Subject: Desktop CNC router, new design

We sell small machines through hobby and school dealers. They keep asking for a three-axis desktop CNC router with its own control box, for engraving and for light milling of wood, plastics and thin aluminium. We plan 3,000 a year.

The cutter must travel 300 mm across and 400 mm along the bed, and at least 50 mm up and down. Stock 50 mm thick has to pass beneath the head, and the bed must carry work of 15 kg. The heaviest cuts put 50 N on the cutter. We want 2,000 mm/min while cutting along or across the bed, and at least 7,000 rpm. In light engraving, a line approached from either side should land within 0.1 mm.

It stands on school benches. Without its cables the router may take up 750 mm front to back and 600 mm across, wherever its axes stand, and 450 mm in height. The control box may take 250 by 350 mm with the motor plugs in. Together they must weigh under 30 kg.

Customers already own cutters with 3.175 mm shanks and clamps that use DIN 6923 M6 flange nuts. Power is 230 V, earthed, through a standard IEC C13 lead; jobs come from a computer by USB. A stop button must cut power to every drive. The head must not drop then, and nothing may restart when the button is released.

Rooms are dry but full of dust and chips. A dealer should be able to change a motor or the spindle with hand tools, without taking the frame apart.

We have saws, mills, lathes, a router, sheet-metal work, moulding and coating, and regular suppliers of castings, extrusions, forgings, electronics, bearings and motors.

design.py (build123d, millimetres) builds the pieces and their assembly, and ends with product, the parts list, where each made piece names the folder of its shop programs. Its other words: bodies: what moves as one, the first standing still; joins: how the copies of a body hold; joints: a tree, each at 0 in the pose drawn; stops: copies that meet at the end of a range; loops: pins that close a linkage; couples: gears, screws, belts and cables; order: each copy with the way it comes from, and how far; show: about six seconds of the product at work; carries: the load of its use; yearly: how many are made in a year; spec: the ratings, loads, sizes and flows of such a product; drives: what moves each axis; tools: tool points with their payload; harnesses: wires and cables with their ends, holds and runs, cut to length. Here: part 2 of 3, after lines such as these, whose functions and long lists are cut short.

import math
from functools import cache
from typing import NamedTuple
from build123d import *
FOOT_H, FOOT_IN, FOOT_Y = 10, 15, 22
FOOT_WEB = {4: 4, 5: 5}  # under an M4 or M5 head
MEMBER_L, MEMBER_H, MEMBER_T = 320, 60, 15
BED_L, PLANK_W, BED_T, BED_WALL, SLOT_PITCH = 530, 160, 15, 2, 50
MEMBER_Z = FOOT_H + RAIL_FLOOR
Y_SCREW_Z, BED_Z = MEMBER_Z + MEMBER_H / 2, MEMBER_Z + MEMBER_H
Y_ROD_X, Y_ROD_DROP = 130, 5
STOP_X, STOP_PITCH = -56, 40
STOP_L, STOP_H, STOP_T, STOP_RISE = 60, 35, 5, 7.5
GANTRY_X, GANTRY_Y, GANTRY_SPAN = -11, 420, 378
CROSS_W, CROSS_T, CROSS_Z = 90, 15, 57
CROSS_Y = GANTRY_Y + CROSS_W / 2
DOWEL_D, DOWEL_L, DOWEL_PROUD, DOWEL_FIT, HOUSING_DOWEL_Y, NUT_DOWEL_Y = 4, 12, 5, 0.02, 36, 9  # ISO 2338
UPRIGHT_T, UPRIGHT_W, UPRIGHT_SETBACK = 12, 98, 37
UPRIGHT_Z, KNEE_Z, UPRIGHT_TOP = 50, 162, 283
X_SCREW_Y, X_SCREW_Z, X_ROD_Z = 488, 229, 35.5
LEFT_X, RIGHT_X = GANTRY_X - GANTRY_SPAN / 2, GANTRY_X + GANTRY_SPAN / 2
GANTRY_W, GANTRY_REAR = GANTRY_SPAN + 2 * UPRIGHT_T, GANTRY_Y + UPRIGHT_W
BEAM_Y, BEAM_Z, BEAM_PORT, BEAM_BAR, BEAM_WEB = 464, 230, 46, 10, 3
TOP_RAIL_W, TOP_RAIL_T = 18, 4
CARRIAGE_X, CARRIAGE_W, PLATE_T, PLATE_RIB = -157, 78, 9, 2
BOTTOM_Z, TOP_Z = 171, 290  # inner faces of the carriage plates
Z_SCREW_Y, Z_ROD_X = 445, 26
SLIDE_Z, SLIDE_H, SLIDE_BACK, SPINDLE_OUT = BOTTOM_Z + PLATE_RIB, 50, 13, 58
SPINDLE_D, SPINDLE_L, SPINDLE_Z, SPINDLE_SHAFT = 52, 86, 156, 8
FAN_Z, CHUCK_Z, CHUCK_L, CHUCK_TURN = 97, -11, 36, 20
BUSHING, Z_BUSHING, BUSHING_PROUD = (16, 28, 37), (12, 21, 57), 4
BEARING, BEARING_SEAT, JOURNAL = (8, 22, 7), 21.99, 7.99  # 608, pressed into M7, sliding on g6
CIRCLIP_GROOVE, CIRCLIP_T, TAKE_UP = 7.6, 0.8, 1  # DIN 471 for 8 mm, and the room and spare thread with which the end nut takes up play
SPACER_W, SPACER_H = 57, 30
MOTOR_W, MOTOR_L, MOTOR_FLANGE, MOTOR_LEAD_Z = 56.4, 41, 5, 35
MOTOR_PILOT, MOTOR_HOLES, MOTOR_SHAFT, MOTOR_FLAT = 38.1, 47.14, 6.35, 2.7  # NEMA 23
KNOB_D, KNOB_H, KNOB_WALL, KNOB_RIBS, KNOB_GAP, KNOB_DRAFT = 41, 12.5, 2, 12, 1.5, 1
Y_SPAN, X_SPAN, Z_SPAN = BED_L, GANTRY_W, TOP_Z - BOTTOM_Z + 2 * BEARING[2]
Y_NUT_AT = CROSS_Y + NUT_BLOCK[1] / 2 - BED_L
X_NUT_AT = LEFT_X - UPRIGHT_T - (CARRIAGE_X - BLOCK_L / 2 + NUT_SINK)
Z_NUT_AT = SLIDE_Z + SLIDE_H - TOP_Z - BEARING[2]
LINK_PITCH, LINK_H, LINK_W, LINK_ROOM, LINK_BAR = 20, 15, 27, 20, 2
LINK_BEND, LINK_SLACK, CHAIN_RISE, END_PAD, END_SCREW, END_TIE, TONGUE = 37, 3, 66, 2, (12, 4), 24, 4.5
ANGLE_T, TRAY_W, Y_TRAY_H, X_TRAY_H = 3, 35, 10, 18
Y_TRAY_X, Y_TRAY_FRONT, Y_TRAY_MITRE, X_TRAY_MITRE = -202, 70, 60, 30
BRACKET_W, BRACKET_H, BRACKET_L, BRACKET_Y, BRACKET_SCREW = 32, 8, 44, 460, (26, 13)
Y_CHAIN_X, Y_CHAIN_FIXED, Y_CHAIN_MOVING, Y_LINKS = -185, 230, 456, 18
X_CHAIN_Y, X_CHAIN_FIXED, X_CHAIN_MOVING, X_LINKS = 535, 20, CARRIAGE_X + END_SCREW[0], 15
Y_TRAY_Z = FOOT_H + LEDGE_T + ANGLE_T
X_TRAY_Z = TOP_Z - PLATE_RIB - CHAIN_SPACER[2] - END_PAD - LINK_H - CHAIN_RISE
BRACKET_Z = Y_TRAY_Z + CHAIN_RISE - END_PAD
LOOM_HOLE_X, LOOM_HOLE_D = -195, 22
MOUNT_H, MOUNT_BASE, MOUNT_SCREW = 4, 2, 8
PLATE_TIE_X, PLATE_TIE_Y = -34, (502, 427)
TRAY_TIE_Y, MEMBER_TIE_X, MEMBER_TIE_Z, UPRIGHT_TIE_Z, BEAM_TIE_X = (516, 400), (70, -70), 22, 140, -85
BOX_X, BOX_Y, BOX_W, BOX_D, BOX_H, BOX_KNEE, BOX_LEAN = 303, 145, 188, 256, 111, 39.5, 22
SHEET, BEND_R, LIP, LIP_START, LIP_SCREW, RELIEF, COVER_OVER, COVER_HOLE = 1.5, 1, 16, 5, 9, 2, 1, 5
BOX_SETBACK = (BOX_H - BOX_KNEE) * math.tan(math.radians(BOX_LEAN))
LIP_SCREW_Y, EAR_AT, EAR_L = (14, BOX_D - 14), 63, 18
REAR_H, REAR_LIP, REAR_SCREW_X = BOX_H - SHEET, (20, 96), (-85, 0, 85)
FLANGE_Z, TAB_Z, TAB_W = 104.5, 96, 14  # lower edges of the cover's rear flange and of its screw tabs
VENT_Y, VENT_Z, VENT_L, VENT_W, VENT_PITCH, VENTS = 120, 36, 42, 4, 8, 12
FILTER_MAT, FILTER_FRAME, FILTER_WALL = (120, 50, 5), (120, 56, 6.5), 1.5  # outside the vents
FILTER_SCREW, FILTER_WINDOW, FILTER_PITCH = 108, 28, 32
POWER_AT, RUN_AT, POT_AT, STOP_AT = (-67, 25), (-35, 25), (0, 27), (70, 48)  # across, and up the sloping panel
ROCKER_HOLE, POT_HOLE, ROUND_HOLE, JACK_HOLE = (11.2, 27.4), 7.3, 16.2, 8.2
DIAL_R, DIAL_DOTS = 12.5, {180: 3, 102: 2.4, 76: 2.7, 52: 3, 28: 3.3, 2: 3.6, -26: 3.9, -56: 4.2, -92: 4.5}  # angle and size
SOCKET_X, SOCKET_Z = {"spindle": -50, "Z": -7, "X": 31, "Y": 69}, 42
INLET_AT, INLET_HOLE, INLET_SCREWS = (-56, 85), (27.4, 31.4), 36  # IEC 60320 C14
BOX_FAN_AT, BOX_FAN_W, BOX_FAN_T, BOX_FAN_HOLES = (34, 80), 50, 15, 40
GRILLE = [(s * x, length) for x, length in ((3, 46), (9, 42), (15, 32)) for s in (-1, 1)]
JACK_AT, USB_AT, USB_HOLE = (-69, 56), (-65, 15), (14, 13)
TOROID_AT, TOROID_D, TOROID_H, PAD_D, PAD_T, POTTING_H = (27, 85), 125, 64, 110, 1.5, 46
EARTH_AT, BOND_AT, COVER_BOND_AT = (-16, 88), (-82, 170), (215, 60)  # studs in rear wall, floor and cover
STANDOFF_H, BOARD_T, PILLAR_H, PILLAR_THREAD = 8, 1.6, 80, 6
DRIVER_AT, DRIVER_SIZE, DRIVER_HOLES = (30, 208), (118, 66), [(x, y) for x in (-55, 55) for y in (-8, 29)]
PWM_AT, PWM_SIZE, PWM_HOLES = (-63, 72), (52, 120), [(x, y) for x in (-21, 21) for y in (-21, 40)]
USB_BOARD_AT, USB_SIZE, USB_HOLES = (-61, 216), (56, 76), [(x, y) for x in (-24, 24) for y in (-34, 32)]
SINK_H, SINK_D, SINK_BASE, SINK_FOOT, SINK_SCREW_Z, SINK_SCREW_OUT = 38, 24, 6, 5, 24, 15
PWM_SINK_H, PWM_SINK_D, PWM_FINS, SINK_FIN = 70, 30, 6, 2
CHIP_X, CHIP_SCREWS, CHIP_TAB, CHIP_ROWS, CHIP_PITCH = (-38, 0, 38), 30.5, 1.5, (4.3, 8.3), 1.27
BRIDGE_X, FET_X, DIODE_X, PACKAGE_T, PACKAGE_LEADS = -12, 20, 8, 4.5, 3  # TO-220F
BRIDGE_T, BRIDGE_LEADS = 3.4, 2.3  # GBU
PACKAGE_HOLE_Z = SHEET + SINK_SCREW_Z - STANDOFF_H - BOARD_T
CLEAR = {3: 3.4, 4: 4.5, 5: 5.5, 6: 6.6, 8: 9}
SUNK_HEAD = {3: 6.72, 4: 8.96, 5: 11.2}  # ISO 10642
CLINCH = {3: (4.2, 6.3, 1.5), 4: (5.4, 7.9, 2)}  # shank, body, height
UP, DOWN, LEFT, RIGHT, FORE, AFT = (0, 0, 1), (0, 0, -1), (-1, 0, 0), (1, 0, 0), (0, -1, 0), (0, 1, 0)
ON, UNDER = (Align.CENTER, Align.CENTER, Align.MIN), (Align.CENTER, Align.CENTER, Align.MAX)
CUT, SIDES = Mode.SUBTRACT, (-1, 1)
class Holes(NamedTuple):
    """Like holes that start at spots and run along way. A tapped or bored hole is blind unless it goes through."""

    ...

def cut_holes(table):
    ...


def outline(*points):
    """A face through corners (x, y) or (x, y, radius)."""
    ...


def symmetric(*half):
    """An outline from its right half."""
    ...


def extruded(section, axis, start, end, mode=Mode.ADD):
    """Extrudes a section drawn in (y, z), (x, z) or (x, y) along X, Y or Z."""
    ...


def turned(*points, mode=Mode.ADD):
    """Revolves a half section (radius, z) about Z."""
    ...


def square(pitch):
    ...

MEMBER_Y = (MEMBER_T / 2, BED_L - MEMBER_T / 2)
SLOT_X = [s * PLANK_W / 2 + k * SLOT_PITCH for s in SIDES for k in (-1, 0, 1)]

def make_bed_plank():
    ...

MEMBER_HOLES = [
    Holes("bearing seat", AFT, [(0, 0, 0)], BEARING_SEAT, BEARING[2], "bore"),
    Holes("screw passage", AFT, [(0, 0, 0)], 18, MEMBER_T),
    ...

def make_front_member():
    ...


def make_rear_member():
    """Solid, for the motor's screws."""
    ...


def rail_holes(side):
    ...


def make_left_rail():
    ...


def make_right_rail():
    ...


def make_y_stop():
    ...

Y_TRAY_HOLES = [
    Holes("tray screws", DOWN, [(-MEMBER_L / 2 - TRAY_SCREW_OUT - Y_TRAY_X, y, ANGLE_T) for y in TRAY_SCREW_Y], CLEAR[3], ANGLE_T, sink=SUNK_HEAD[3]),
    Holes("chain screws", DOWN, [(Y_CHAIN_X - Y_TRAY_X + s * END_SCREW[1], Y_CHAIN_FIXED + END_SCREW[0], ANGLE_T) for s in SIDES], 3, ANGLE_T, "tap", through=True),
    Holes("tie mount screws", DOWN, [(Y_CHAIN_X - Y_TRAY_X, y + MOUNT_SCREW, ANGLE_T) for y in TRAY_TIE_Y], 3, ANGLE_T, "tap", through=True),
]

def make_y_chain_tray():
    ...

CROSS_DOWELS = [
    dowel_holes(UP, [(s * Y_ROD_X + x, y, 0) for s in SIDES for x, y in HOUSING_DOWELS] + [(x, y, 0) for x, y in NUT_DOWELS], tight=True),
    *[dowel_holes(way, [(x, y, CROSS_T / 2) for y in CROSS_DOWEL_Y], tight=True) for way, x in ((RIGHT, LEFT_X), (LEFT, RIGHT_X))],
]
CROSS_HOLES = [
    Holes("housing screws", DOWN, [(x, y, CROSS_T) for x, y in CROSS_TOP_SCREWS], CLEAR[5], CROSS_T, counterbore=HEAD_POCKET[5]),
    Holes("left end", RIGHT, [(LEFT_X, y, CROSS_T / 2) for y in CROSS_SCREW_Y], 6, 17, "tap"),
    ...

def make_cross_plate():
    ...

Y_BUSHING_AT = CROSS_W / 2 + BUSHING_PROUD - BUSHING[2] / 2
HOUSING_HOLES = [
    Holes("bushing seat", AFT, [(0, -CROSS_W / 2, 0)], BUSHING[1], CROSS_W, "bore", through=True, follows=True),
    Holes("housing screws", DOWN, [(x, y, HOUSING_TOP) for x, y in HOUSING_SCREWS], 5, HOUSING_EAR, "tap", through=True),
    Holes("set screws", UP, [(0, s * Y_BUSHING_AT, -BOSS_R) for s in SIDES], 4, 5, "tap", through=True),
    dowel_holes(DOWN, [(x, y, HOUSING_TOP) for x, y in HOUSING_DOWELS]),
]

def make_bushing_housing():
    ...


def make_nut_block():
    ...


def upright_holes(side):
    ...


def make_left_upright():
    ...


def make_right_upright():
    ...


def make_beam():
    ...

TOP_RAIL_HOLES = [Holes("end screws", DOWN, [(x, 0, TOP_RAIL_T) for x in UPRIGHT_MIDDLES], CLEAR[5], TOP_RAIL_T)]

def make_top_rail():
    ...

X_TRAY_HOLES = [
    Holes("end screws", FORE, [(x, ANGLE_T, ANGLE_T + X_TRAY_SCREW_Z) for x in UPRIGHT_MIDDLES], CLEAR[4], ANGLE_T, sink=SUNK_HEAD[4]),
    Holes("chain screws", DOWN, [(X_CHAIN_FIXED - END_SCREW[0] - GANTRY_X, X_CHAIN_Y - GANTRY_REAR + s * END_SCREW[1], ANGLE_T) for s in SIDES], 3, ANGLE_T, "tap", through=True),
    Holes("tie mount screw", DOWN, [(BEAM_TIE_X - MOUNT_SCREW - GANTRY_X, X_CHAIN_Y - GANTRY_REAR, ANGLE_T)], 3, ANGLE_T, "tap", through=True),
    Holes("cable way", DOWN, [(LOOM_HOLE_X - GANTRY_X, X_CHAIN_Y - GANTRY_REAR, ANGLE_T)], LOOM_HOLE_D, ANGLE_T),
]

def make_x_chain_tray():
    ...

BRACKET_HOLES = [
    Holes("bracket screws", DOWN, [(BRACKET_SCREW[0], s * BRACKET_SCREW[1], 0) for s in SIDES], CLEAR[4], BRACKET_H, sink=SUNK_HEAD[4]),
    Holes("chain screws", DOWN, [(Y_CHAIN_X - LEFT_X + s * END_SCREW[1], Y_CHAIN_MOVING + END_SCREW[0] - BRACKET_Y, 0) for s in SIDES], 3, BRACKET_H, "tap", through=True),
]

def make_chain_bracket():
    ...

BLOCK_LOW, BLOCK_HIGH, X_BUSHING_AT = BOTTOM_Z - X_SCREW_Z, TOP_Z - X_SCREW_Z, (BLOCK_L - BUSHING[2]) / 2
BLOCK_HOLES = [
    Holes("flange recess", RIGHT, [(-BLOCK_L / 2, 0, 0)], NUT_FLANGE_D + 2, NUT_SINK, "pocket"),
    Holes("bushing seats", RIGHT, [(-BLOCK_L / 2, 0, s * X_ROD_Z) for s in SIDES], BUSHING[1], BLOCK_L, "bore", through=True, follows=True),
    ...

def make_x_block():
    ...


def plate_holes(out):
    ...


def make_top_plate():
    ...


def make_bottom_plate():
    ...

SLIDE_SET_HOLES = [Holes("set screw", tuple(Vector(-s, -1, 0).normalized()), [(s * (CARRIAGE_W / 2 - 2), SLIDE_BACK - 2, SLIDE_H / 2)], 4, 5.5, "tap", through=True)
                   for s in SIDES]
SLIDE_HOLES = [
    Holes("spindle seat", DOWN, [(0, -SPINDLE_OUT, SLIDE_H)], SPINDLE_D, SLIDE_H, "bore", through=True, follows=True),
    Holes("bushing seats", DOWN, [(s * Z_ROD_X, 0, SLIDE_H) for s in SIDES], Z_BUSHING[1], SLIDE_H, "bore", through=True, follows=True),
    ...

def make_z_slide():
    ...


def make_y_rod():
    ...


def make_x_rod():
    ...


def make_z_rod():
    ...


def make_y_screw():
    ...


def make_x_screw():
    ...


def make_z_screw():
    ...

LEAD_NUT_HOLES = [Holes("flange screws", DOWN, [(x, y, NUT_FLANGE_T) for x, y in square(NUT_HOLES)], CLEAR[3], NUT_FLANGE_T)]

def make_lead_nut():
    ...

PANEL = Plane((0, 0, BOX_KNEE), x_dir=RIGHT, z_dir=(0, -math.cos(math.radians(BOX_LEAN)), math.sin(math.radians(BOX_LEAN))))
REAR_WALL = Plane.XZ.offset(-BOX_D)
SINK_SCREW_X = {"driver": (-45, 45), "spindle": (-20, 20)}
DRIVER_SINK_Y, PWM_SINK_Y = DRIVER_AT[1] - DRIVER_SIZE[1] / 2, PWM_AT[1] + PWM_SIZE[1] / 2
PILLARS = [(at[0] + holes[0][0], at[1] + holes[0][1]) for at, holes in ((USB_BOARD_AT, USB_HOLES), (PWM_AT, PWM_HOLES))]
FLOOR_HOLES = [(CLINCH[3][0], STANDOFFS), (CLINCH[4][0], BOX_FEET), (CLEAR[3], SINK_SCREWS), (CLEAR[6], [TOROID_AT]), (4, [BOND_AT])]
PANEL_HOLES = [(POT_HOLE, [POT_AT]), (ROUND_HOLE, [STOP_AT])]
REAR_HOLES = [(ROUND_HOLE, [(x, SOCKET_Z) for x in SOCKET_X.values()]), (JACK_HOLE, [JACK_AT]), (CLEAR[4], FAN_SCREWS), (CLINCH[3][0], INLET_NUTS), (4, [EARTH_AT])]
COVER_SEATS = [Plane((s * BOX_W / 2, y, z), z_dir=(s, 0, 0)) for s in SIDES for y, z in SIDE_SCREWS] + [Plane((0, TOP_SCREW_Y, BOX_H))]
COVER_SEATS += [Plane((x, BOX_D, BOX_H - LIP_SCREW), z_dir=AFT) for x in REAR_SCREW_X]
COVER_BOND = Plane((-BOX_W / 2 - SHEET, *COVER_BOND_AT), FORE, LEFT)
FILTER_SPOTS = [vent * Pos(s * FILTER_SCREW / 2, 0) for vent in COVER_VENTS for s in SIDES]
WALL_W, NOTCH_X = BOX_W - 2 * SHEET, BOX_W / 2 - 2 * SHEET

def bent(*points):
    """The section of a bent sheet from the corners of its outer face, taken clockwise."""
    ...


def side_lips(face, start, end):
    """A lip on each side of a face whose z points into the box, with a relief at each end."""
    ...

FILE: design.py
def make_chassis():
    with BuildPart() as piece:
        section = bent((BOX_D, REAR_H), (BOX_D, 0), (0, 0), (0, BOX_KNEE), (BOX_SETBACK, BOX_H), (BOX_SETBACK + LIP, BOX_H))
        extruded(section, "X", -WALL_W / 2, WALL_W / 2)
        side_lips(Location(), LIP_START, BOX_D - LIP_START)
        side_lips(REAR_WALL.location, *REAR_LIP)
        side_lips(PANEL.location * Rot(0, 180, 0), EAR_AT - EAR_L / 2, EAR_AT + EAR_L / 2)
        for face, holes in ((Plane.XY, FLOOR_HOLES), (PANEL, PANEL_HOLES), (REAR_WALL, REAR_HOLES)):
            with BuildSketch(face):
                for d, spots in holes:
                    with Locations(spots):
                        Circle(d / 2)
            extrude(amount=2 * SHEET, both=True, mode=CUT)
        with Locations(COVER_SEATS):
            Cylinder(CLINCH[4][0] / 2, SHEET, align=UNDER, mode=CUT)
        with BuildSketch(PANEL):
            with Locations(POWER_AT, RUN_AT):
                Rectangle(*ROCKER_HOLE)
        extrude(amount=-2 * SHEET, mode=CUT)
        with BuildSketch(PANEL):  # the speed dial's marks
            for angle, d in DIAL_DOTS.items():
                with Locations(Pos(*POT_AT) * Rot(0, 0, angle) * Pos(DIAL_R, 0)):
                    Circle(d / 2)
        extrude(amount=-0.25, mode=CUT)
        with BuildSketch(REAR_WALL):
            for at, size in ((INLET_AT, INLET_HOLE), (USB_AT, USB_HOLE)):
                with Locations(at):
                    Rectangle(*size)
            for x, length in GRILLE:
                with Locations((BOX_FAN_AT[0] + x, BOX_FAN_AT[1])):
                    SlotOverall(length, VENT_W, rotation=90)
        extrude(amount=2 * SHEET, mode=CUT)
    return piece.part


COVER_SHOULDER, FLANGE_ROOT, FLANGE_X = BOX_H - BEND_R, BOX_D - BEND_R, REAR_SCREW_X[-1] + TAB_W / 2
COVER_FRONT = (COVER_SHOULDER - BOX_KNEE) * math.tan(math.radians(BOX_LEAN)) - COVER_OVER


def make_cover():
    x, top = BOX_W / 2 + SHEET, BOX_H + SHEET
    with BuildPart() as piece:
        extruded(bent((-x, 0), (-x, top), (x, top), (x, 0)), "Y", -COVER_OVER, BOX_D + COVER_OVER)
        extruded(outline((-COVER_OVER, BOX_KNEE), (COVER_FRONT, COVER_SHOULDER), (COVER_FRONT, top), (-COVER_OVER, top)), "X", -x, x, CUT)
        with Locations((0, FLANGE_ROOT, COVER_SHOULDER)):
            Box(2 * x, LIP, LIP, align=(Align.CENTER, Align.MIN, Align.MIN), mode=CUT)
        extruded(bent((BOX_D - LIP, top), (BOX_D + SHEET, top), (BOX_D + SHEET, TAB_Z)), "X", -FLANGE_X, FLANGE_X)  # holds the rear wall
        for a, b in zip(REAR_SCREW_X, REAR_SCREW_X[1:]):
            with Locations(((a + b) / 2, BOX_D, FLANGE_Z)):
                Box(b - a - TAB_W, LIP, LIP, align=UNDER, mode=CUT)
        with BuildSketch(Plane.YZ):
            with Locations((VENT_Y, VENT_Z)), GridLocations(VENT_PITCH, 0, VENTS, 1):
                SlotOverall(VENT_L, VENT_W, rotation=90)
        extrude(amount=x, both=True, mode=CUT)
        with Locations(COVER_SEATS):
            Cylinder(COVER_HOLE / 2, SHEET, align=ON, mode=CUT)
        with Locations(FILTER_SPOTS):  # filter nuts
            Cylinder(CLINCH[3][0] / 2, SHEET, align=UNDER, mode=CUT)
        with Locations(COVER_BOND):  # earth stud
            Cylinder(2, SHEET, align=UNDER, mode=CUT)
    return piece.part


def make_filter_frame():
    """A channel that holds a filter mat against the cover; z = 0 is the cover's outer face."""
    length, width, height = FILTER_FRAME
    inner = width / 2 - FILTER_WALL
    with BuildPart() as piece:
        extruded(symmetric((inner, height - FILTER_WALL), (inner, 0), (width / 2, 0), (width / 2, height, 0.8)), "X", -length / 2, length / 2)
        with BuildSketch():
            with GridLocations(FILTER_PITCH, 0, 3, 1):
                RectangleRounded(FILTER_WINDOW, VENT_L, 3)
            with GridLocations(FILTER_SCREW, 0, 2, 1):
                Circle(CLEAR[3] / 2)
        extrude(amount=2 * height, mode=CUT)
    return piece.part


def sink_section():
    """The mounting face is y = 0; the lowest fin is the foot."""
    with BuildSketch() as section:
        RectangleRounded(SINK_BASE, SINK_H, 0.5, align=Align.MIN)
        RectangleRounded(SINK_D, SINK_FOOT, 0.5, align=Align.MIN)
        with Locations([(1, z) for z in (12, 20, 28, SINK_H - 1)]):
            RectangleRounded(SINK_D - 1, SINK_FIN, 0.8, align=(Align.MIN, Align.CENTER))
    return section.sketch


def spindle_sink_section():
    """The fins stand upright, in the draught of the left vents."""
    with BuildSketch() as section:
        RectangleRounded(PWM_SIZE[0], SINK_BASE, 0.5, align=(Align.CENTER, Align.MIN))
        with GridLocations((PWM_SIZE[0] - SINK_FIN) / (PWM_FINS - 1), 0, PWM_FINS, 1):
            RectangleRounded(SINK_FIN, PWM_SINK_D, 0.8, align=(Align.CENTER, Align.MIN))
    return section.sketch


def part_screws(places):
    return Holes("part screws", AFT, [(x, 0, SINK_SCREW_Z) for x in places], 3, SINK_BASE, "tap", through=True)


DRIVER_SINK_HOLES = [
    part_screws([x + s * CHIP_SCREWS / 2 for x in CHIP_X for s in SIDES]),
    Holes("foot screws", UP, [(x, SINK_SCREW_OUT, 0) for x in SINK_SCREW_X["driver"]], 3, SINK_FOOT, "tap", through=True),
]
SPINDLE_SINK_HOLES = [
    part_screws((BRIDGE_X, FET_X, DIODE_X)),
    Holes("foot screws", UP, [(x, SINK_BASE / 2, 0) for x in SINK_SCREW_X["spindle"]], 3, 6, "tap"),
]


def make_driver_heat_sink():
    with BuildPart() as piece:
        extruded(sink_section(), "X", -DRIVER_SIZE[0] / 2, DRIVER_SIZE[0] / 2)
        cut_holes(DRIVER_SINK_HOLES)
    return piece.part


def make_spindle_heat_sink():
    with BuildPart() as piece:
        extruded(spindle_sink_section(), "Z", 0, PWM_SINK_H)
        cut_holes(SPINDLE_SINK_HOLES)
    return piece.part


def bare_board(size, holes, leads=()):
    with BuildPart() as piece:
        Box(*size, BOARD_T, align=ON)
        with Locations(holes):
            Hole(1.6)
        for spot in leads:
            with Locations(spot):
                Hole(0.8)
    return piece.part


def make_driver_board():
    return bare_board(DRIVER_SIZE, DRIVER_HOLES)


def make_spindle_board():
    return bare_board(PWM_SIZE, PWM_HOLES, [(BRIDGE_X + (k - 1.5) * 5.08, PWM_SIZE[1] / 2 - BRIDGE_LEADS) for k in range(4)])


def make_usb_board():
    return bare_board(USB_SIZE, USB_HOLES)


# ---------------------------------------------------------------- Bought units


def make_stepper():
    half = MOTOR_W / 2
    with BuildPart() as piece:
        with BuildSketch():
            RectangleRounded(MOTOR_W, MOTOR_W, 3.5)
            with Locations(square(MOTOR_HOLES)):
                Circle(2.6, mode=CUT)
        extrude(amount=MOTOR_FLANGE)
        for start, end, inset in ((MOTOR_FLANGE, 10, 0), (10, 29, 0.25), (29, MOTOR_L, 0)):  # front cap, stator stack, rear cap
            with BuildSketch(Plane.XY.offset(start)) as section:
                Rectangle(MOTOR_W - 2 * inset, MOTOR_W - 2 * inset)
                with GridLocations(MOTOR_W, MOTOR_W, 2, 2):
                    RectangleRounded(19.5 + 2 * inset, 19.5 + 2 * inset, 5, mode=CUT)
                fillet([v for v in section.vertices() if max(abs(v.X), abs(v.Y)) > half - 1], 2)
            extrude(amount=end - start)
        chamfer(piece.edges().group_by(Axis.Z)[-1], 0.8)
        Cylinder(MOTOR_PILOT / 2, 1.6, align=UNDER)
        with Locations((-half, 0, MOTOR_LEAD_Z)):  # lead grommet
            Box(3, 10, 6)
        turned((0, -2), (3.2, -2), (3.2, 9), (17.7, 9), (17.7, 30), (3.2, 30), (3.2, MOTOR_L), (0, MOTOR_L), mode=CUT)
    return piece.part


def make_stepper_rotor():
    r, rear = MOTOR_SHAFT / 2 - 0.01, MOTOR_L + KNOB_GAP + KNOB_H - KNOB_WALL
    with BuildPart() as piece:
        turned((0, -20.6), (r - 0.4, -20.6), (r, -20.2), (r, 9.1), (17.5, 9.1), (17.5, 29.9), (r, 29.9), (r, rear - 0.4), (r - 0.4, rear), (0, rear))
        with Locations((0, MOTOR_FLAT, -21), (0, MOTOR_FLAT, MOTOR_L + 1)):
            Box(MOTOR_SHAFT, 2, 17, align=(Align.CENTER, Align.MIN, Align.MIN), mode=CUT)
    return piece.part


SPINDLE_LEAD_Z = SPINDLE_L - 5


def make_spindle_case():
    """Steel tube with its magnets, and two cast end caps with bearings and brushes."""
    r, top, bore = SPINDLE_D / 2, SPINDLE_L, SPINDLE_SHAFT / 2 + 0.02
    with BuildPart() as piece:
        turned((bore, -7), (13, -7, 1.5), (13, 0), (r, 0, 1), (r, 2.2), (r - 0.4, 2.5), (r, 2.8), (r, top - 2.8), (r - 0.4, top - 2.5), (r, top - 2.2),
               (r, top, 1), (13.5, top), (13.5, top + 10, 1), (bore, top + 10),
               (bore, top - 3), (24, top - 3), (24, 60), (17.5, 60), (17.5, 12), (24, 12), (24, 3), (bore, 3))
        with Locations([(s * 16.6, 0, 75) for s in SIDES]):  # brushes
            Box(16, 6, 6)
        with Locations((0, 0, top)), PolarLocations(19, 2, -18):  # tie screws
            Cone(3.3, 2.3, 2.2, align=ON)
            with Locations((0, 0, 2.2)):
                Box(3.6, 0.8, 2.4, mode=CUT)
                Box(0.8, 3.6, 2.4, mode=CUT)
    return piece.part


def make_spindle_armature():
    """Shaft, winding heads, slotted core and commutator."""
    r, low, high = SPINDLE_SHAFT / 2, CHUCK_Z - 15, FAN_Z + 27
    with BuildPart() as piece:
        turned((0, low), (r, low, 0.5), (r, 3.1), (6, 3.1), (6, 5), (15, 5, 5), (15, 13), (17, 13), (17, 59), (15, 59), (15, 67, 5),
               (8.5, 67), (8.5, 80), (6, 80), (6, SPINDLE_L - 3.1), (r, SPINDLE_L - 3.1), (r, high, 0.8), (0, high))
        with Locations((0, 0, 36)), PolarLocations(17, 12, 15):
            Box(3, 2, 46, mode=CUT)
    return piece.part


def make_spindle_fan():
    with BuildPart() as piece:
        turned((25.5, 0), (27.5, 0, 0.8), (27.5, 27, 2.5), (19, 27), (19, 25), (25.5, 25))
        Cylinder(7, 24, align=ON)
        with PolarLocations(16, 8):
            Box(20, 1.5, 22, align=ON)
        Hole(SPINDLE_SHAFT / 2 - 0.01)
    return piece.part


def make_chuck():
    """ER11 chuck: 8 degree seat, M14 x 0.75 nose."""
    bore = SPINDLE_SHAFT / 2 - 0.01
    with BuildPart() as piece:
        turned((bore, 0), (8, 0, 0.5), (8, -25, 0.5), (6.4, -25), (6.4, -26.5), (7, -26.5), (7, -CHUCK_L), (5.5, -CHUCK_L), (3.75, 12.5 - CHUCK_L), (3.75, -15), (bore, -15))
        with Locations([(0, s * 8, -21.5) for s in SIDES]):
            Box(16, 2, 7, mode=CUT)
    return piece.part


def make_collet():
    """ER11 for 3.175 shanks; z = 0 is the chuck's mouth."""
    with BuildPart() as piece:
        turned((1.59, 12.5), (3.75, 12.5), (5.5, 0), (5.5, -0.8), (4.7, -0.8), (4.7, -2), (5.5, -2), (5.5, -2.6), (3.8, -4.3), (3.8, -5.5), (1.59, -5.5))
        with Locations((0, 0, -5.5)), PolarLocations(3.5, 3):
            Box(5, 0.4, 15, align=ON, mode=CUT)
        with Locations((0, 0, 12.5)), PolarLocations(3.5, 3, 60):
            Box(5, 0.4, 14, align=UNDER, mode=CUT)
    return piece.part


def make_collet_nut():
    with BuildPart() as piece:
        turned((7, 7), (9.5, 7, 0.5), (9.5, -4.3), (8, -5.5), (3.9, -5.5), (3.9, -4.2), (5.8, -2.3), (7, -2.3))
        with Locations((0, 0, 1.5)), PolarLocations(9.5, 6, 30):
            Box(2, 12, 8, align=UNDER, mode=CUT)
    return piece.part


def ball_bushing(bore, outside, length):
    with BuildPart() as piece:
        Cylinder(outside / 2 - 0.005, length)
        chamfer(piece.edges().filter_by(GeomType.CIRCLE), 0.5)
        Hole(bore / 2 + 0.02)
        with Locations([(0, 0, s * length / 2) for s in SIDES]):  # wipers
            Cylinder(outside / 2 - 2, 1.2, mode=CUT)
    return piece.part


def make_bearing_inner_ring():
    return washer(BEARING[0], 12.5, BEARING[2])


def make_bearing_outer_ring():
    r, w = BEARING[1] / 2, BEARING[2]
    with BuildPart() as piece:
        turned((6.3, 0.3), (9.5, 0.3), (9.5, 0), (r, 0, 0.3), (r, w, 0.3), (9.5, w), (9.5, w - 0.3), (6.3, w - 0.3))
    return piece.part


def make_circlip():
    r = CIRCLIP_GROOVE / 2
    with BuildPart() as piece:  # DIN 471
        with BuildSketch():
            with Locations((0, -0.3)):
                Circle(r + 1.2)
            with Locations((0, r + 1.2)):
                RectangleRounded(6, 3.6, 1)
                Rectangle(0.8, 4, mode=CUT)
            Circle(r, mode=CUT)
            with Locations([(s * 1.7, r + 1.6) for s in SIDES]):
                Circle(0.6, mode=CUT)
        extrude(amount=CIRCLIP_T)
    return piece.part


def link_cheeks(pin, way, length):
    """Both cheeks from a pin at x = pin, way along x: the eyes (1) or the studs (-1), with the faces that limit the bend."""
    h, wall = LINK_H / 2, (LINK_W - LINK_ROOM) / 4
    bend, slack = (h * math.tan(math.radians(a / 2)) + 0.05 for a in (LINK_BEND, LINK_SLACK))
    with BuildSketch() as cheek:
        add(outline(*[(pin + way * x, z) for x, z in ((slack, -h), (length, -h), (length, h), (bend, h), (0.05, 0))]))
    for side in SIDES:
        inner, middle, outer = (side * (LINK_ROOM / 2 + k * wall) for k in range(3))
        own, other = (outer, inner) if way > 0 else (inner, outer)
        middle += way * side * 0.08
        extruded(cheek.sketch, "Y", inner, outer)
        for radius, start, mode in ((6.2, other, CUT), (6, own, Mode.ADD), (2.6, outer, CUT) if way > 0 else (2.5, outer, Mode.ADD)):
            with Locations(Pos(pin, (start + middle) / 2, 0) * Rot(90, 0, 0)):
                Cylinder(radius, abs(start - middle), mode=mode)


def make_chain_link():
    """x runs from eye to stud, z toward the middle of the bend."""
    with BuildPart() as piece:
        for side, width in ((-1, 13), (1, 7)):
            with Locations((LINK_PITCH / 2, 0, side * (LINK_H - LINK_BAR) / 2)):
                Box(width, LINK_ROOM, LINK_BAR)
        link_cheeks(0, 1, LINK_PITCH / 2)
        link_cheeks(LINK_PITCH, -1, LINK_PITCH / 2)
    return piece.part


def chain_end(way, floor, pad):
    """An end bracket with its floor on the outer (-1) or inner (1) side of the bend, and a tongue for a cable tie."""
    length, top = END_SCREW[0] + 6, LINK_H / 2 - LINK_BAR
    with BuildPart() as piece:
        with Locations((way * (length + 4) / 2, 0, floor * (top + (LINK_BAR + pad) / 2))):
            Box(length - 4, LINK_ROOM, LINK_BAR + pad)
        link_cheeks(0, way, length)
        with Locations((way * (END_TIE - 1), 0, floor * (TONGUE + 0.75))):
            Box(14, 8, 1.5)
        cut_holes([Holes("screws", (0, 0, floor), [(way * END_SCREW[0], s * END_SCREW[1], floor * top) for s in SIDES], CLEAR[3], LINK_BAR + pad, sink=SUNK_HEAD[3])])
    return piece.part


def make_chain_anchor():
    return chain_end(-1, -1, 0)


def make_y_chain_end():
    return chain_end(1, 1, END_PAD)


def make_x_chain_end():
    return chain_end(1, -1, END_PAD)


def make_tie_mount():
    """The cable lies along x; the tie passes under the saddle."""
    with BuildPart() as piece:
        with BuildSketch():
            with Locations((-3, 0)):
                RectangleRounded(19, 9.5, 1.5)
            with Locations((-MOUNT_SCREW, 0)):
                Circle(CLEAR[3] / 2, mode=CUT)
        extrude(amount=MOUNT_BASE)
        Box(9, 6, MOUNT_H, align=ON)
        with Locations((0, 0, 1.2)):
            Box(5, 9.5, 1.6, align=ON, mode=CUT)
    return piece.part


def make_pillar():
    """It takes the place of a board screw, and holds the mains wires high above the boards."""
    with BuildPart() as piece:
        hexagon(5.5, PILLAR_H)
        turned((0, 0), (1.5, 0), *shank(3, PILLAR_THREAD))
        with Locations((0, 0, PILLAR_H)):
            Hole(1.5, PILLAR_THREAD)
    return piece.part


def make_grommet():
    r = LOOM_HOLE_D / 2
    with BuildPart() as piece:
        turned((r - 2, 2, 1), (r + 2, 2, 1), (r + 2, 0), (r, 0), (r, -ANGLE_T), (r + 0.9, -ANGLE_T), (r - 0.5, -ANGLE_T - 3), (r - 2, -ANGLE_T - 3, 1))
    return piece.part


def rubber_foot(top, bottom, screw):
    with BuildPart() as piece:
        turned((CLEAR[screw] / 2, 0), (top / 2, 0), (bottom / 2, -FOOT_H, 1.5), (5.5, -FOOT_H), (5.5, -FOOT_WEB[screw]), (CLEAR[screw] / 2, -FOOT_WEB[screw]))
    return piece.part


def make_transformer():
    """The middle is potted in resin, round a hole for the bolt."""
    with BuildPart() as piece:
        turned((CLEAR[6] / 2, 0), (TOROID_D / 2, 0, 10), (TOROID_D / 2, TOROID_H, 10), (18, TOROID_H, 6), (18, POTTING_H), (CLEAR[6] / 2, POTTING_H))
    return piece.part


# Panel parts have z = 0 on the panel's outer face, and their bodies below it.
ROCKER_DEPTH, ROCKER_TABS, ROCKER_THROW, TAB_L = 16, 10, 20, 8
STOP_DEPTH, STOP_TABS, STOP_STROKE = 22, 8, 3
INLET_DEPTH, INLET_TABS = 18, {"L": (-8, -8), "N": (8, -8), "PE": (0, 8)}
SOCKET_DEPTH, PLUG_L, POT_LUGS, POT_TURN = 14, 38, (-11, -9), 300


def make_rocker_frame():
    w, h = ROCKER_HOLE[0] - 0.2, ROCKER_HOLE[1] - 0.2
    with BuildPart() as piece:
        with BuildSketch():
            RectangleRounded(15, 31, 1)
        extrude(amount=2, taper=15)
        Box(w, h, ROCKER_DEPTH, align=UNDER)
        for s in SIDES:  # snap arms
            with Locations((0, s * (h / 2 - 1.5), 0)):
                Box(w, 1.2, 12, align=UNDER, mode=CUT)
            extruded(outline((s * h / 2, -SHEET - 0.05), (s * (h / 2 + 0.6), -SHEET - 0.05), (s * h / 2, -6)), "X", -3, 3)
        with Locations((0, 0, -6)):
            Box(9.2, 21.6, 8, align=ON, mode=CUT)
        with Locations(Pos(0, 0, -1) * Rot(0, 90, 0)):
            Cylinder(1.05, 10.4, mode=CUT)
        with Locations([(0, s * ROCKER_TABS / 2, -ROCKER_DEPTH) for s in SIDES]):
            Box(4.8, 0.8, TAB_L, align=UNDER)
    return piece.part


def make_rocker():
    """The origin is its pivot; a heel meets the frame's floor at each end of the throw."""
    lean = math.radians(ROCKER_THROW / 2)
    heel = -(5 - 9.5 * math.sin(lean)) / math.cos(lean)
    with BuildPart() as piece:
        extruded(outline((-9.5, heel), (9.5, heel), (10.3, 1), (10, 6, 0.8), (0, 4.6, 20), (-10, 6, 0.8), (-10.3, 1)), "X", -4.5, 4.5)
        Cylinder(1, 10.2, rotation=(0, 90, 0))
    return piece.part


def make_stop_switch():
    with BuildPart() as piece:
        turned((0, -STOP_DEPTH), (7.3, -STOP_DEPTH), (7.3, -10), (8, -10), (8, 0), (9.5, 0), (9.5, 6, 1), (4.05, 6), (4.05, -2), (5.5, -2), (5.5, -4 - STOP_STROKE), (0, -4 - STOP_STROKE))
        with Locations([(s * STOP_TABS / 2, 0, -STOP_DEPTH) for s in SIDES]):
            Box(0.5, 2.8, 6, align=UNDER)
    return piece.part


def make_stop_button():
    with BuildPart() as piece:
        turned((0, -4), (5.4, -4), (5.4, -2), (4, -2), (4, 10), (12, 10, 0.8), (12, 17, 2.5), (6.3, 18.1), (6, 18.5), (0, 18.5))
    return piece.part


def make_potentiometer():
    with BuildPart() as piece:
        turned((0, -9), (8.3, -9, 0.8), (8.3, -SHEET), (3.5, -SHEET), (3.5, 5), (3.03, 5), (3.03, -3), (6.2, -3), (6.2, -5.2), (0, -5.2))
        with Locations((0, POT_LUGS[0] + 1.5, -3)):
            Box(15, 6, 1.5, align=UNDER)
        with Locations((0, POT_LUGS[0], POT_LUGS[1])), GridLocations(5, 0, 3, 1):
            Box(1.5, 0.5, 5, align=ON)
    return piece.part


def make_potentiometer_shaft():
    with BuildPart() as piece:
        turned((0, -5.1), (6, -5.1), (6, -3.1), (3, -3.1), (3, 14, 0.5), (0, 14))
    return piece.part


def make_speed_knob():
    with BuildPart() as piece:
        turned((6.2, 0.8), (7.5, 0.8), (7, 16, 0.6), (0, 16), (0, 14), (2.98, 14), (2.98, 5.5), (6.2, 5.5))
        with Locations((0, 0, 3)), PolarLocations(7.5, 18):
            Cylinder(0.6, 11.5, align=ON, mode=CUT)
        turned((5.8, 16), (6, 15.6), (6.2, 16), mode=CUT)  # rim of the cap
        with Locations((-4.5, 0, 16)):  # pointer
            Box(4, 0.8, 0.6, mode=CUT)
    return piece.part


def round_socket(pins):
    """GX16 panel socket, M16 x 1 on both sides of its flange."""
    with BuildPart() as piece:
        turned((0, -9), (8, -9), (8, 0), (9.5, 0), (9.5, 2), (8, 2), (8, 7), (6.3, 7), (6.3, -2), (0, -2))
        with Locations((0, 0, -9)), PolarLocations(3.5, pins):
            Cylinder(1, SOCKET_DEPTH - 9, align=UNDER)
    return piece.part


def round_plug():
    with BuildPart() as piece:  # GX16
        turned((0, -2), (6.2, -2), (6.2, 7), (8, 7), (8, 2.5), (9.3, 2.5), (9.3, 11, 0.8), (7.5, 11), (7.5, 26, 3), (5, 32), (5, PLUG_L, 0.8), (0, PLUG_L))
        with Locations((0, 0, 3.5)), PolarLocations(9.5, 16):
            Cylinder(0.6, 6, align=ON, mode=CUT)
    return piece.part


def make_mains_inlet():
    with BuildPart() as piece:  # IEC 60320 C14 with a fuse drawer
        extruded(symmetric((15, -17.5, 2), (23, -4, 3), (23, 4, 3), (15, 17.5, 2)), "Z", 0, 3)
        Box(INLET_HOLE[0] - 0.4, INLET_HOLE[1] - 0.4, INLET_DEPTH, align=UNDER)
        extruded(symmetric((12.2, -3), (12.2, 8.5), (7.5, 13.5)), "Z", -14, 3, CUT)
        with Locations((-7, 3, -14), (7, 3, -14), (0, 7, -14)):
            Box(2, 4, 13, align=ON)
        with Locations((0, -10, 3)):
            Box(23, 9, 2)
        with GridLocations(INLET_SCREWS, 0, 2, 1):
            Hole(CLEAR[3] / 2)
        with Locations([(*at, -INLET_DEPTH) for at in INLET_TABS.values()]):
            Box(4.8, 0.8, TAB_L, align=UNDER)
    return piece.part


def make_probe_jack():
    with BuildPart() as piece:
        turned((0, -13), (3.25, -13), (3.25, -8), (4, -8), (4, 0), (5, 0), (5, 2), (2.85, 2), (2.85, -7.5), (1, -7.5), (1, 0), (0, 0))
    return piece.part


def make_filter_mat():
    with BuildPart() as piece:
        Box(*FILTER_MAT, align=ON)
        with GridLocations(FILTER_SCREW, 0, 2, 1):
            Hole(CLEAR[3] / 2)
    return piece.part


def make_fan_frame():
    with BuildPart() as piece:
        with BuildSketch():
            RectangleRounded(BOX_FAN_W, BOX_FAN_W, 4)
            Circle(23.8, mode=CUT)
            with Locations(square(BOX_FAN_HOLES)):
                Circle(1.65, mode=CUT)
        extrude(amount=BOX_FAN_T)
        turned((0, 0), (12, 0), (12, 2), (3, 2), (3, 9), (5, 9), (5, 11), (0, 11))
        with PolarLocations(18, 4, 45):
            Box(14, 2.5, 2, align=ON)
    return piece.part


def make_fan_rotor():
    with BuildPart() as piece:
        turned((3.05, 2.3), (12, 2.3), (12, 14, 1), (0, 14), (0, 11.1), (5.2, 11.1), (5.2, 8.9), (3.05, 8.9))
        with Locations((0, 0, 8.3)), PolarLocations(16.5, 7):
            Box(12, 12, 0.8, rotation=(45, 0, 0))
    return piece.part


# Power semiconductors stand on z = 0 with their backs on y = 0.
CHIP_PINS = [((12 - k) * CHIP_PITCH, CHIP_ROWS[(k + 1) % 2]) for k in range(25)]


def make_driver_chip():
    with BuildPart() as piece:  # HZIP25
        with Locations((0, 0, 5)):
            Box(36, CHIP_TAB, 15, align=(Align.CENTER, Align.MIN, Align.MIN))
            Box(24, PACKAGE_T, 15, align=(Align.CENTER, Align.MIN, Align.MIN))
            Box(32, PACKAGE_T, 6.5, align=(Align.CENTER, Align.MIN, Align.MIN))
        with Locations(CHIP_PINS):
            Box(0.55, 0.4, 5.4, align=ON)
        with Locations([(x, y, 5) for x, y in CHIP_PINS[::2]]):
            Box(0.55, 5, 0.4, align=(Align.CENTER, Align.MAX, Align.MIN))
        cut_holes([Holes("screws", AFT, [(s * CHIP_SCREWS / 2, 0, PACKAGE_HOLE_Z) for s in SIDES], CLEAR[3], PACKAGE_T)])
    return piece.part


def flat_package(width, pins, pitch, thickness=PACKAGE_T, leads=PACKAGE_LEADS):
    with BuildPart() as piece:
        with Locations((0, 0, 3)):
            Box(width, thickness, 16, align=(Align.CENTER, Align.MIN, Align.MIN))
        with Locations((0, leads)), GridLocations(pitch, 0, pins, 1):
            Box(1.8, 0.6, 3, align=ON)
        cut_holes([Holes("screw", AFT, [(0, 0, PACKAGE_HOLE_Z)], CLEAR[3], thickness)])
    return piece.part


# ---------------------------------------------------------------- Standard parts


def shank(d, length):
    tip = min(0.12 * d, 0.6)
    return (d / 2, tip - length), (d / 2 - tip, -length), (0, -length)


def key_socket(flats, top, depth):
    with BuildSketch(Plane.XY.offset(top)) as socket:
        RegularPolygon(flats / 2, 6, major_radius=False)
    extrude(socket.sketch, -depth, mode=CUT)

@cache
def cap_screw(d, length):
    head, key = {4: (7, 3), 5: (8.5, 4), 6: (10, 5), 8: (13, 6)}[d]
    with BuildPart() as piece:
        turned((0, d), (head / 2 - d / 10, d), (head / 2, 0.9 * d), (head / 2, 0), (d / 2, 0), *shank(d, length))
        key_socket(key, d, 0.55 * d)
    return piece.part


@cache
def sunk_screw(d, length):
    head = SUNK_HEAD[d]
    with BuildPart() as piece:
        turned((0, 0), (head / 2, 0), (d / 2, (d - head) / 2), *shank(d, length))
        key_socket({3: 2, 4: 2.5, 5: 3}[d], 0, 0.44 * d)
    return piece.part


@cache
def button_screw(d, length):
    with BuildPart() as piece:
        turned((0, 0.55 * d), (0.38 * d, 0.55 * d), (0.75 * d, 0.38 * d, 0.7 * d), (0.95 * d, 0.08 * d), (0.95 * d, 0), (d / 2, 0), *shank(d, length))
        key_socket({3: 2, 4: 2.5, 5: 3}[d], 0.55 * d, 0.35 * d)
    return piece.part


@cache
def pan_screw(d, length):
    head, high = {3: (5.6, 2.4), 4: (8, 3.1), 4.2: (8, 3.1)}[d]
    with BuildPart() as piece:
        turned((0, high), (head / 2, high, 0.6 * high), (head / 2, 0), (d / 2, 0), *shank(d, length))
        with Locations((0, 0, high)):
            Box(head / 2, d / 5, high, mode=CUT)
            Box(d / 5, head / 2, high, mode=CUT)
    return piece.part


@cache
def set_screw(d, length):
    with BuildPart() as piece:
        turned((0, 0), (d / 2, 0), *shank(d, length))
        key_socket(d / 2, 0, 0.39 * d)
    return piece.part


def hexagon(flats, height):
    with BuildSketch() as section:
        RegularPolygon(flats / 2, 6, major_radius=False)
    extrude(section.sketch, height)
    c = min(0.06 * flats, height / 4)
    turned((0, 0), (0.49 * flats, 0), (0.59 * flats, c), (0.59 * flats, height - c), (0.49 * flats, height), (0, height), mode=Mode.INTERSECT)


def make_dowel():
    with BuildPart() as piece:
        Cylinder(DOWEL_D / 2, DOWEL_L, align=ON)
        chamfer(piece.edges().filter_by(GeomType.CIRCLE), 0.3)
    return piece.part


@cache
def hex_nut(d, flats, height, collar=0):
    with BuildPart() as piece:
        hexagon(flats, height)
        if collar:
            turned((0, height), (0.47 * flats, height), (0.47 * flats, height + collar, 1), (0, height + collar))
        Hole(d / 2)
    return piece.part


def hex_bolt(d, length, flats, height):
    with BuildPart() as piece:
        hexagon(flats, height)
        turned((0, 0), (d / 2, 0), *shank(d, length))
    return piece.part


@cache
def washer(bore, outside, thickness):
    with BuildPart() as piece:
        Cylinder(outside / 2, thickness, align=ON)
        Hole(bore / 2)
    return piece.part


@cache
def clinch_nut(d):
    neck, body, height = CLINCH[d]
    with BuildPart() as piece:
        turned((d / 2, -0.9), (neck / 2, -0.9), (neck / 2, 0), (body / 2, 0), (body / 2, height), (d / 2, height))
    return piece.part


def stud(d, length):
    with BuildPart() as piece:
        Cylinder(d / 2, length, align=ON)
        chamfer(piece.edges().sort_by(Axis.Z)[-1], 0.12 * d)
    return piece.part


# ---------------------------------------------------------------- Places


def facing(way, x, y, z):
    """A place whose z points along way."""
    return Plane((x, y, z), z_dir=way).location


def each(piece, places):
    return [place * piece for place in places]


def seats(place, holes, lift=0):
    """Where the heads of the screws in these holes bear."""
    sunk = holes.counterbore[1] if holes.counterbore else 0
    return [place * facing(-Vector(holes.way), *spot) * Pos(0, 0, lift - sunk) for spot in holes.spots]


def named(table, name):
    return next(holes for holes in table if holes.name == name)


class Chain(NamedTuple):
    """A drag chain in its own plane: x runs from the fixed pin toward the bend, z up."""

    axis: str
    plane: Plane
    links: int
    reach: float
    way: int  # of the axis along x
    bodies: tuple
    first: int  # number of its first link

    def pins(self, travel=0):
        """The pins lie along the tray, round the bend and back along the upper run."""
        end, r, low, high = self.reach + self.way * travel, CHAIN_RISE / 2, 0, self.links * LINK_PITCH
        for _ in range(40):
            flat, pins, s = (low + high) / 2, [(0, 0)], 0

            def along(s):
                turn = min(max(s - flat, 0) / r, math.pi)
                return min(s, flat) + r * math.sin(turn) - max(s - flat - r * math.pi, 0), r - r * math.cos(turn)

            for _ in range(self.links):
                for _ in range(8):
                    s += LINK_PITCH - math.dist(along(s), pins[-1])
                pins.append(along(s))
            low, high = (flat, high) if pins[-1][0] < end else (low, flat)
        return pins

    def headings(self, travel=0):
        pins = self.pins(travel)
        return [math.degrees(math.atan2(abs(b[1] - a[1]), b[0] - a[0])) for a, b in zip(pins, pins[1:])]

    def bends(self, travel=0):
        headings = self.headings(travel)
        return [b - a for a, b in zip([0, *headings], headings)]

    def places(self):
        return [self.plane.location * Pos(x, 0, z) * Rot(0, -a, 0) for (x, z), a in zip(self.pins(), self.headings())]

    @property
    def end(self):
        return self.plane.location * Pos(self.reach, 0, CHAIN_RISE) * Rot(0, 180, 0)


Y_CHAIN = Chain("Y", Plane((Y_CHAIN_X, Y_CHAIN_FIXED, Y_TRAY_Z + LINK_H / 2), FORE, UP), Y_LINKS, Y_CHAIN_FIXED - Y_CHAIN_MOVING, -1, ("base", "gantry"), 1)
X_CHAIN = Chain("X", Plane((X_CHAIN_FIXED, X_CHAIN_Y, X_TRAY_Z + LINK_H / 2), RIGHT, UP), X_LINKS, X_CHAIN_MOVING - X_CHAIN_FIXED, 1, ("gantry", "carriage"), Y_LINKS + 1)
CHAINS = (Y_CHAIN, X_CHAIN)
CHAIN_ENDS = [(Y_CHAIN.plane.location, -1, -1), (Y_CHAIN.end, 1, 1), (X_CHAIN.plane.location, -1, -1), (X_CHAIN.end, 1, -1)]
CHAIN_SCREWS = [end * facing((0, 0, -floor), way * END_SCREW[0], s * END_SCREW[1], floor * (LINK_H / 2 - LINK_BAR)) for end, way, floor in CHAIN_ENDS for s in SIDES]

MEMBERS = [Pos(0, 0, Y_SCREW_Z), Pos(0, BED_L, Y_SCREW_Z) * Rot(0, 0, 180)]
RAILS = {s: Pos(s * MEMBER_L / 2, 0, MEMBER_Z) for s in SIDES}
FEET = [Pos(s * (MEMBER_L / 2 - FOOT_IN), y, FOOT_H) for s in SIDES for y in (FOOT_Y, BED_L - FOOT_Y)]
Y_TRAY, X_TRAY = Pos(Y_TRAY_X, 0, Y_TRAY_Z - ANGLE_T), Pos(GANTRY_X, GANTRY_REAR, X_TRAY_Z - ANGLE_T)
CROSS, BRACKET = Pos(0, CROSS_Y, CROSS_Z), Pos(LEFT_X, BRACKET_Y, BRACKET_Z)
HOUSINGS = [Pos(s * Y_ROD_X, CROSS_Y, Y_SCREW_Z - Y_ROD_DROP) for s in SIDES]
UPRIGHTS = {s: Pos(GANTRY_X + s * GANTRY_SPAN / 2, X_SCREW_Y, X_SCREW_Z) for s in SIDES}
TOP_RAIL = Pos(GANTRY_X, GANTRY_REAR - TOP_RAIL_W / 2, UPRIGHT_TOP)
BLOCK = Pos(CARRIAGE_X, X_SCREW_Y, X_SCREW_Z)
PLATES = {-1: Pos(CARRIAGE_X, Z_SCREW_Y, BOTTOM_Z), 1: Pos(CARRIAGE_X, Z_SCREW_Y, TOP_Z)}
SLIDE, SPINDLE = Pos(CARRIAGE_X, Z_SCREW_Y, SLIDE_Z), Pos(CARRIAGE_X, Z_SCREW_Y - SPINDLE_OUT, SPINDLE_Z)
CHUCK = SPINDLE * Pos(0, 0, CHUCK_Z) * Rot(0, 0, CHUCK_TURN)
NOSE = CHUCK * Pos(0, 0, -CHUCK_L)
FLIP = Rot(0, 180, 0)

AXES = "YXZ"
DRIVES = [
    Plane((0, BED_L, Y_SCREW_Z), LEFT, AFT).location,
    Plane((LEFT_X - UPRIGHT_T, X_SCREW_Y, X_SCREW_Z), UP, LEFT).location,
    Pos(CARRIAGE_X, Z_SCREW_Y, TOP_Z + BEARING[2]),
]
SPACERS = [DRIVES[0], DRIVES[1], DRIVES[2] * Pos(0, 0, PLATE_RIB)]
MOTORS = [place * Pos(0, 0, SPACER_H) for place in SPACERS]
KNOBS = [motor * Pos(0, 0, MOTOR_L + KNOB_GAP) for motor in MOTORS]
FAR_ENDS = [drive * Pos(0, 0, -span) * FLIP for drive, span in zip(DRIVES, (Y_SPAN, X_SPAN, Z_SPAN))]
BEARINGS = [end * Pos(0, 0, -BEARING[2]) for ends in zip(DRIVES, FAR_ENDS) for end in ends]
LEAD_NUTS = [drive * Pos(0, 0, at) for drive, at in zip(DRIVES, (Y_NUT_AT, X_NUT_AT, Z_NUT_AT))]
SPRING_WASHER_T, MOTOR_WASHER_T, WASHER_T, WIDE_WASHER_T = 2, 1.6, 1, 1.6
MOTOR_SEATS = [motor * Pos(x, y, MOTOR_FLANGE) for motor in MOTORS for x, y in square(MOTOR_HOLES)]
ROD_SEATS = [seat for place in MEMBERS for seat in seats(place, named(MEMBER_HOLES, "rod screws"))]
ROD_SEATS += [seat for s in SIDES for seat in seats(UPRIGHTS[s], named(upright_holes(s), "rod screws"))]
STOP_SEATS = [seat for place in MEMBERS for seat in seats(place, named(MEMBER_HOLES, "stop screws"))]
PINCH_SEATS, TOP_RAIL_SEATS = seats(SLIDE, named(SLIDE_HOLES, "pinch screws")), seats(TOP_RAIL, TOP_RAIL_HOLES[0])
TIE_MOUNTS = {
    **{name: Plane((Y_CHAIN_X, y, Y_TRAY_Z), FORE, UP) for name, y in zip(("tray", "tray middle"), TRAY_TIE_Y)},
    **{name: Plane((x, BED_L, MEMBER_TIE_Z), LEFT, AFT) for name, x in zip(("member right", "member left"), MEMBER_TIE_X)},
    "upright": Plane((LEFT_X - UPRIGHT_T / 2, GANTRY_REAR, UPRIGHT_TIE_Z), UP, AFT),
    "beam": Plane((BEAM_TIE_X, X_CHAIN_Y, X_TRAY_Z), RIGHT, UP),
    **{name: Plane((CARRIAGE_X + PLATE_TIE_X, y, TOP_Z + PLATE_T), FORE, UP) for name, y in zip(("plate rear", "plate front"), PLATE_TIE_Y)},
}

BOX = Pos(BOX_X, BOX_Y, FOOT_H)
BOARD_Z = STANDOFF_H + BOARD_T
TIE_MOUNTS |= {name: Plane((BOX_X + x, BOX_Y + y + s * MOUNT_SCREW, FOOT_H + BOARD_Z + PILLAR_H), (0, s, 0), UP)
               for name, (x, y), s in zip(("rear pillar", "front pillar"), PILLARS, SIDES)}


def on_panel(at):
    return BOX * PANEL.location * Pos(*at)


def on_rear(at):
    return BOX * Plane((at[0], BOX_D, at[1]), LEFT, AFT).location


INSIDE = Pos(0, 0, -SHEET) * FLIP
ROCKERS = [on_panel(POWER_AT), on_panel(RUN_AT)]
ROCKER_PIVOT = Pos(0, 0, -1) * Rot(-ROCKER_THROW / 2, 0, 0)
SOCKETS = {name: on_rear((x, SOCKET_Z)) for name, x in SOCKET_X.items()}
CHIPS = [BOX * Pos(DRIVER_AT[0] + x, DRIVER_SINK_Y, BOARD_Z) for x in CHIP_X]
PACKAGES = [BOX * Pos(PWM_AT[0] + x, PWM_SINK_Y, BOARD_Z) * Rot(0, 0, 180) for x in (BRIDGE_X, FET_X, DIODE_X)]
TOROID = BOX * Pos(*TOROID_AT, SHEET + PAD_T)
EARTH_STUDS = [on_rear(EARTH_AT), BOX * Plane((*BOND_AT, 0), RIGHT, DOWN).location, BOX * COVER_BOND.location]
EARTH_NUT_H, LUG_T = 3.2, 0.8

if __name__ == "__main__":
    assembly = Compound(children=[
        MEMBERS[0] * make_front_member(),  # Front member-1
        MEMBERS[1] * make_rear_member(),  # Rear member-1
        RAILS[-1] * make_left_rail(),  # Left rail-1
        RAILS[1] * make_right_rail(),  # Right rail-1
        *each(sunk_screw(5, 16), [seat for s in SIDES for seat in seats(RAILS[s], rail_holes(s)[0])]),  # Rail screw
        *each(rubber_foot(27, 23, 5), FEET),  # Foot
        *each(button_screw(5, 10), [foot * Pos(0, 0, -FOOT_WEB[5]) * FLIP for foot in FEET]),  # Foot screw
        *each(make_bed_plank(), [Pos(s * PLANK_W / 2, 0, BED_Z) for s in SIDES]),  # Bed plank
        *each(cap_screw(4, 10), [Pos(x, y, BED_Z + BED_WALL) for x in SLOT_X for y in MEMBER_Y]),  # Bed screw
        *each(make_y_stop(), [member * Pos(STOP_X, MEMBER_T + STOP_T / 2, STOP_RISE) for member in MEMBERS]),  # Y stop
        *each(cap_screw(8, 30), [seat * Pos(0, 0, SPRING_WASHER_T) for seat in STOP_SEATS]),  # Stop screw
        *each(hex_nut(8, 13, 6.8), [seat * Pos(0, 0, -MEMBER_T - STOP_T) * FLIP for seat in STOP_SEATS]),  # Stop nut
        *each(make_y_rod(), [facing(AFT, s * Y_ROD_X, BED_L / 2, Y_SCREW_Z - Y_ROD_DROP) for s in SIDES]),  # Y rod
        *each(cap_screw(8, 25), [seat * Pos(0, 0, SPRING_WASHER_T) for seat in ROD_SEATS]),  # Rod screw
        *each(washer(8.2, 12.7, SPRING_WASHER_T), ROD_SEATS + STOP_SEATS),  # Lock washer
        Y_TRAY * make_y_chain_tray(),  # Y chain tray-1
        *each(sunk_screw(3, 6), seats(Y_TRAY, Y_TRAY_HOLES[0])),  # Tray screw

        CROSS * make_cross_plate(),  # Cross plate-1
        *each(make_dowel(), [seat for holes in CROSS_DOWELS for seat in seats(CROSS, holes, DOWEL_PROUD - DOWEL_L)]),  # Dowel
        *each(make_bushing_housing(), HOUSINGS),  # Bushing housing
        Pos(0, CROSS_Y, Y_SCREW_Z) * make_nut_block(),  # Nut block-1
        *each(cap_screw(5, 20), seats(CROSS, CROSS_HOLES[0])),  # Housing screw
        *each(ball_bushing(*BUSHING), [place * facing(AFT, 0, s * Y_BUSHING_AT, 0) for place in HOUSINGS for s in SIDES]),  # Ball bushing
        *each(set_screw(4, 4), [seat for place in HOUSINGS for seat in seats(place, named(HOUSING_HOLES, "set screws"))]),  # Bushing set screw
        UPRIGHTS[-1] * make_left_upright(),  # Left upright-1
        UPRIGHTS[1] * make_right_upright(),  # Right upright-1
        *each(cap_screw(6, 20), [seat for s in SIDES for seat in seats(UPRIGHTS[s], named(upright_holes(s), "cross plate screws"))]),  # Upright screw
        Pos(GANTRY_X, BEAM_Y, BEAM_Z) * make_beam(),  # Beam-1
        *each(cap_screw(5, 16), [seat for s in SIDES for seat in seats(UPRIGHTS[s], named(upright_holes(s), "beam screws"))]),  # Beam screw
        *each(make_x_rod(), [facing(RIGHT, GANTRY_X, X_SCREW_Y, X_SCREW_Z + s * X_ROD_Z) for s in SIDES]),  # X rod
        TOP_RAIL * make_top_rail(),  # Top rail-1
        *each(cap_screw(5, 12), [seat * Pos(0, 0, WASHER_T) for seat in TOP_RAIL_SEATS]),  # Top rail screw
        *each(washer(5.3, 10, WASHER_T), TOP_RAIL_SEATS + PINCH_SEATS),  # Washer
        X_TRAY * make_x_chain_tray(),  # X chain tray-1
        BRACKET * make_chain_bracket(),  # Chain bracket-1
        *each(sunk_screw(4, 12), seats(X_TRAY, X_TRAY_HOLES[0])),  # X tray screw
        *each(sunk_screw(4, 16), seats(BRACKET, BRACKET_HOLES[0])),  # Bracket screw
        Pos(LOOM_HOLE_X, X_CHAIN_Y, X_TRAY_Z) * make_grommet(),  # Grommet-1

        BLOCK * make_x_block(),  # X block-1
        *each(ball_bushing(*BUSHING), [BLOCK * facing(RIGHT, a * X_BUSHING_AT, 0, b * X_ROD_Z) for a in SIDES for b in SIDES]),  # Ball bushing
        *each(set_screw(4, 4), seats(BLOCK, named(BLOCK_HOLES, "set screws"))),  # Bushing set screw
        PLATES[-1] * make_bottom_plate(),  # Bottom plate-1
        PLATES[1] * make_top_plate(),  # Top plate-1
        *each(sunk_screw(5, 16), seats(PLATES[-1], named(plate_holes(-1), "block screws"))),  # Bottom plate screw
        *each(cap_screw(5, 16), seats(PLATES[1], named(plate_holes(1), "block screws"))),  # Top plate screw
        *each(make_z_rod(), [Pos(CARRIAGE_X + s * Z_ROD_X, Z_SCREW_Y, (BOTTOM_Z + TOP_Z) / 2) for s in SIDES]),  # Z rod
        *each(sunk_screw(5, 16), [seat for s in SIDES for seat in seats(PLATES[s], named(plate_holes(s), "rod screws"))]),  # Z rod screw

        SLIDE * make_z_slide(),  # Z slide-1
        *each(ball_bushing(*Z_BUSHING), [SLIDE * Pos(s * Z_ROD_X, 0, Z_BUSHING[2] / 2) for s in SIDES]),  # Long ball bushing
        *each(set_screw(4, 5), [seat for hole in SLIDE_SET_HOLES for seat in seats(SLIDE, hole, -0.06)]),  # Slide set screw
        *each(cap_screw(5, 20), [seat * Pos(0, 0, WASHER_T) for seat in PINCH_SEATS]),  # Pinch screw
        SPINDLE * make_spindle_case(),  # Spindle case-1
        SPINDLE * make_spindle_armature(),  # Spindle armature-1
        SPINDLE * Pos(0, 0, FAN_Z) * make_spindle_fan(),  # Spindle fan-1
        CHUCK * make_chuck(),  # Chuck-1
        NOSE * make_collet(),  # Collet-1
        NOSE * make_collet_nut(),  # Collet nut-1

        DRIVES[0] * make_y_screw(),  # Y screw-1
        DRIVES[1] * make_x_screw(),  # X screw-1
        DRIVES[2] * make_z_screw(),  # Z screw-1
        *each(make_lead_nut(), LEAD_NUTS),  # Lead nut
        *each(button_screw(3, 10), [seat for place in LEAD_NUTS for seat in seats(place, LEAD_NUT_HOLES[0])]),  # Flange screw
        *each(make_bearing_inner_ring(), BEARINGS),  # Bearing inner ring
        *each(make_bearing_outer_ring(), BEARINGS),  # Bearing outer ring
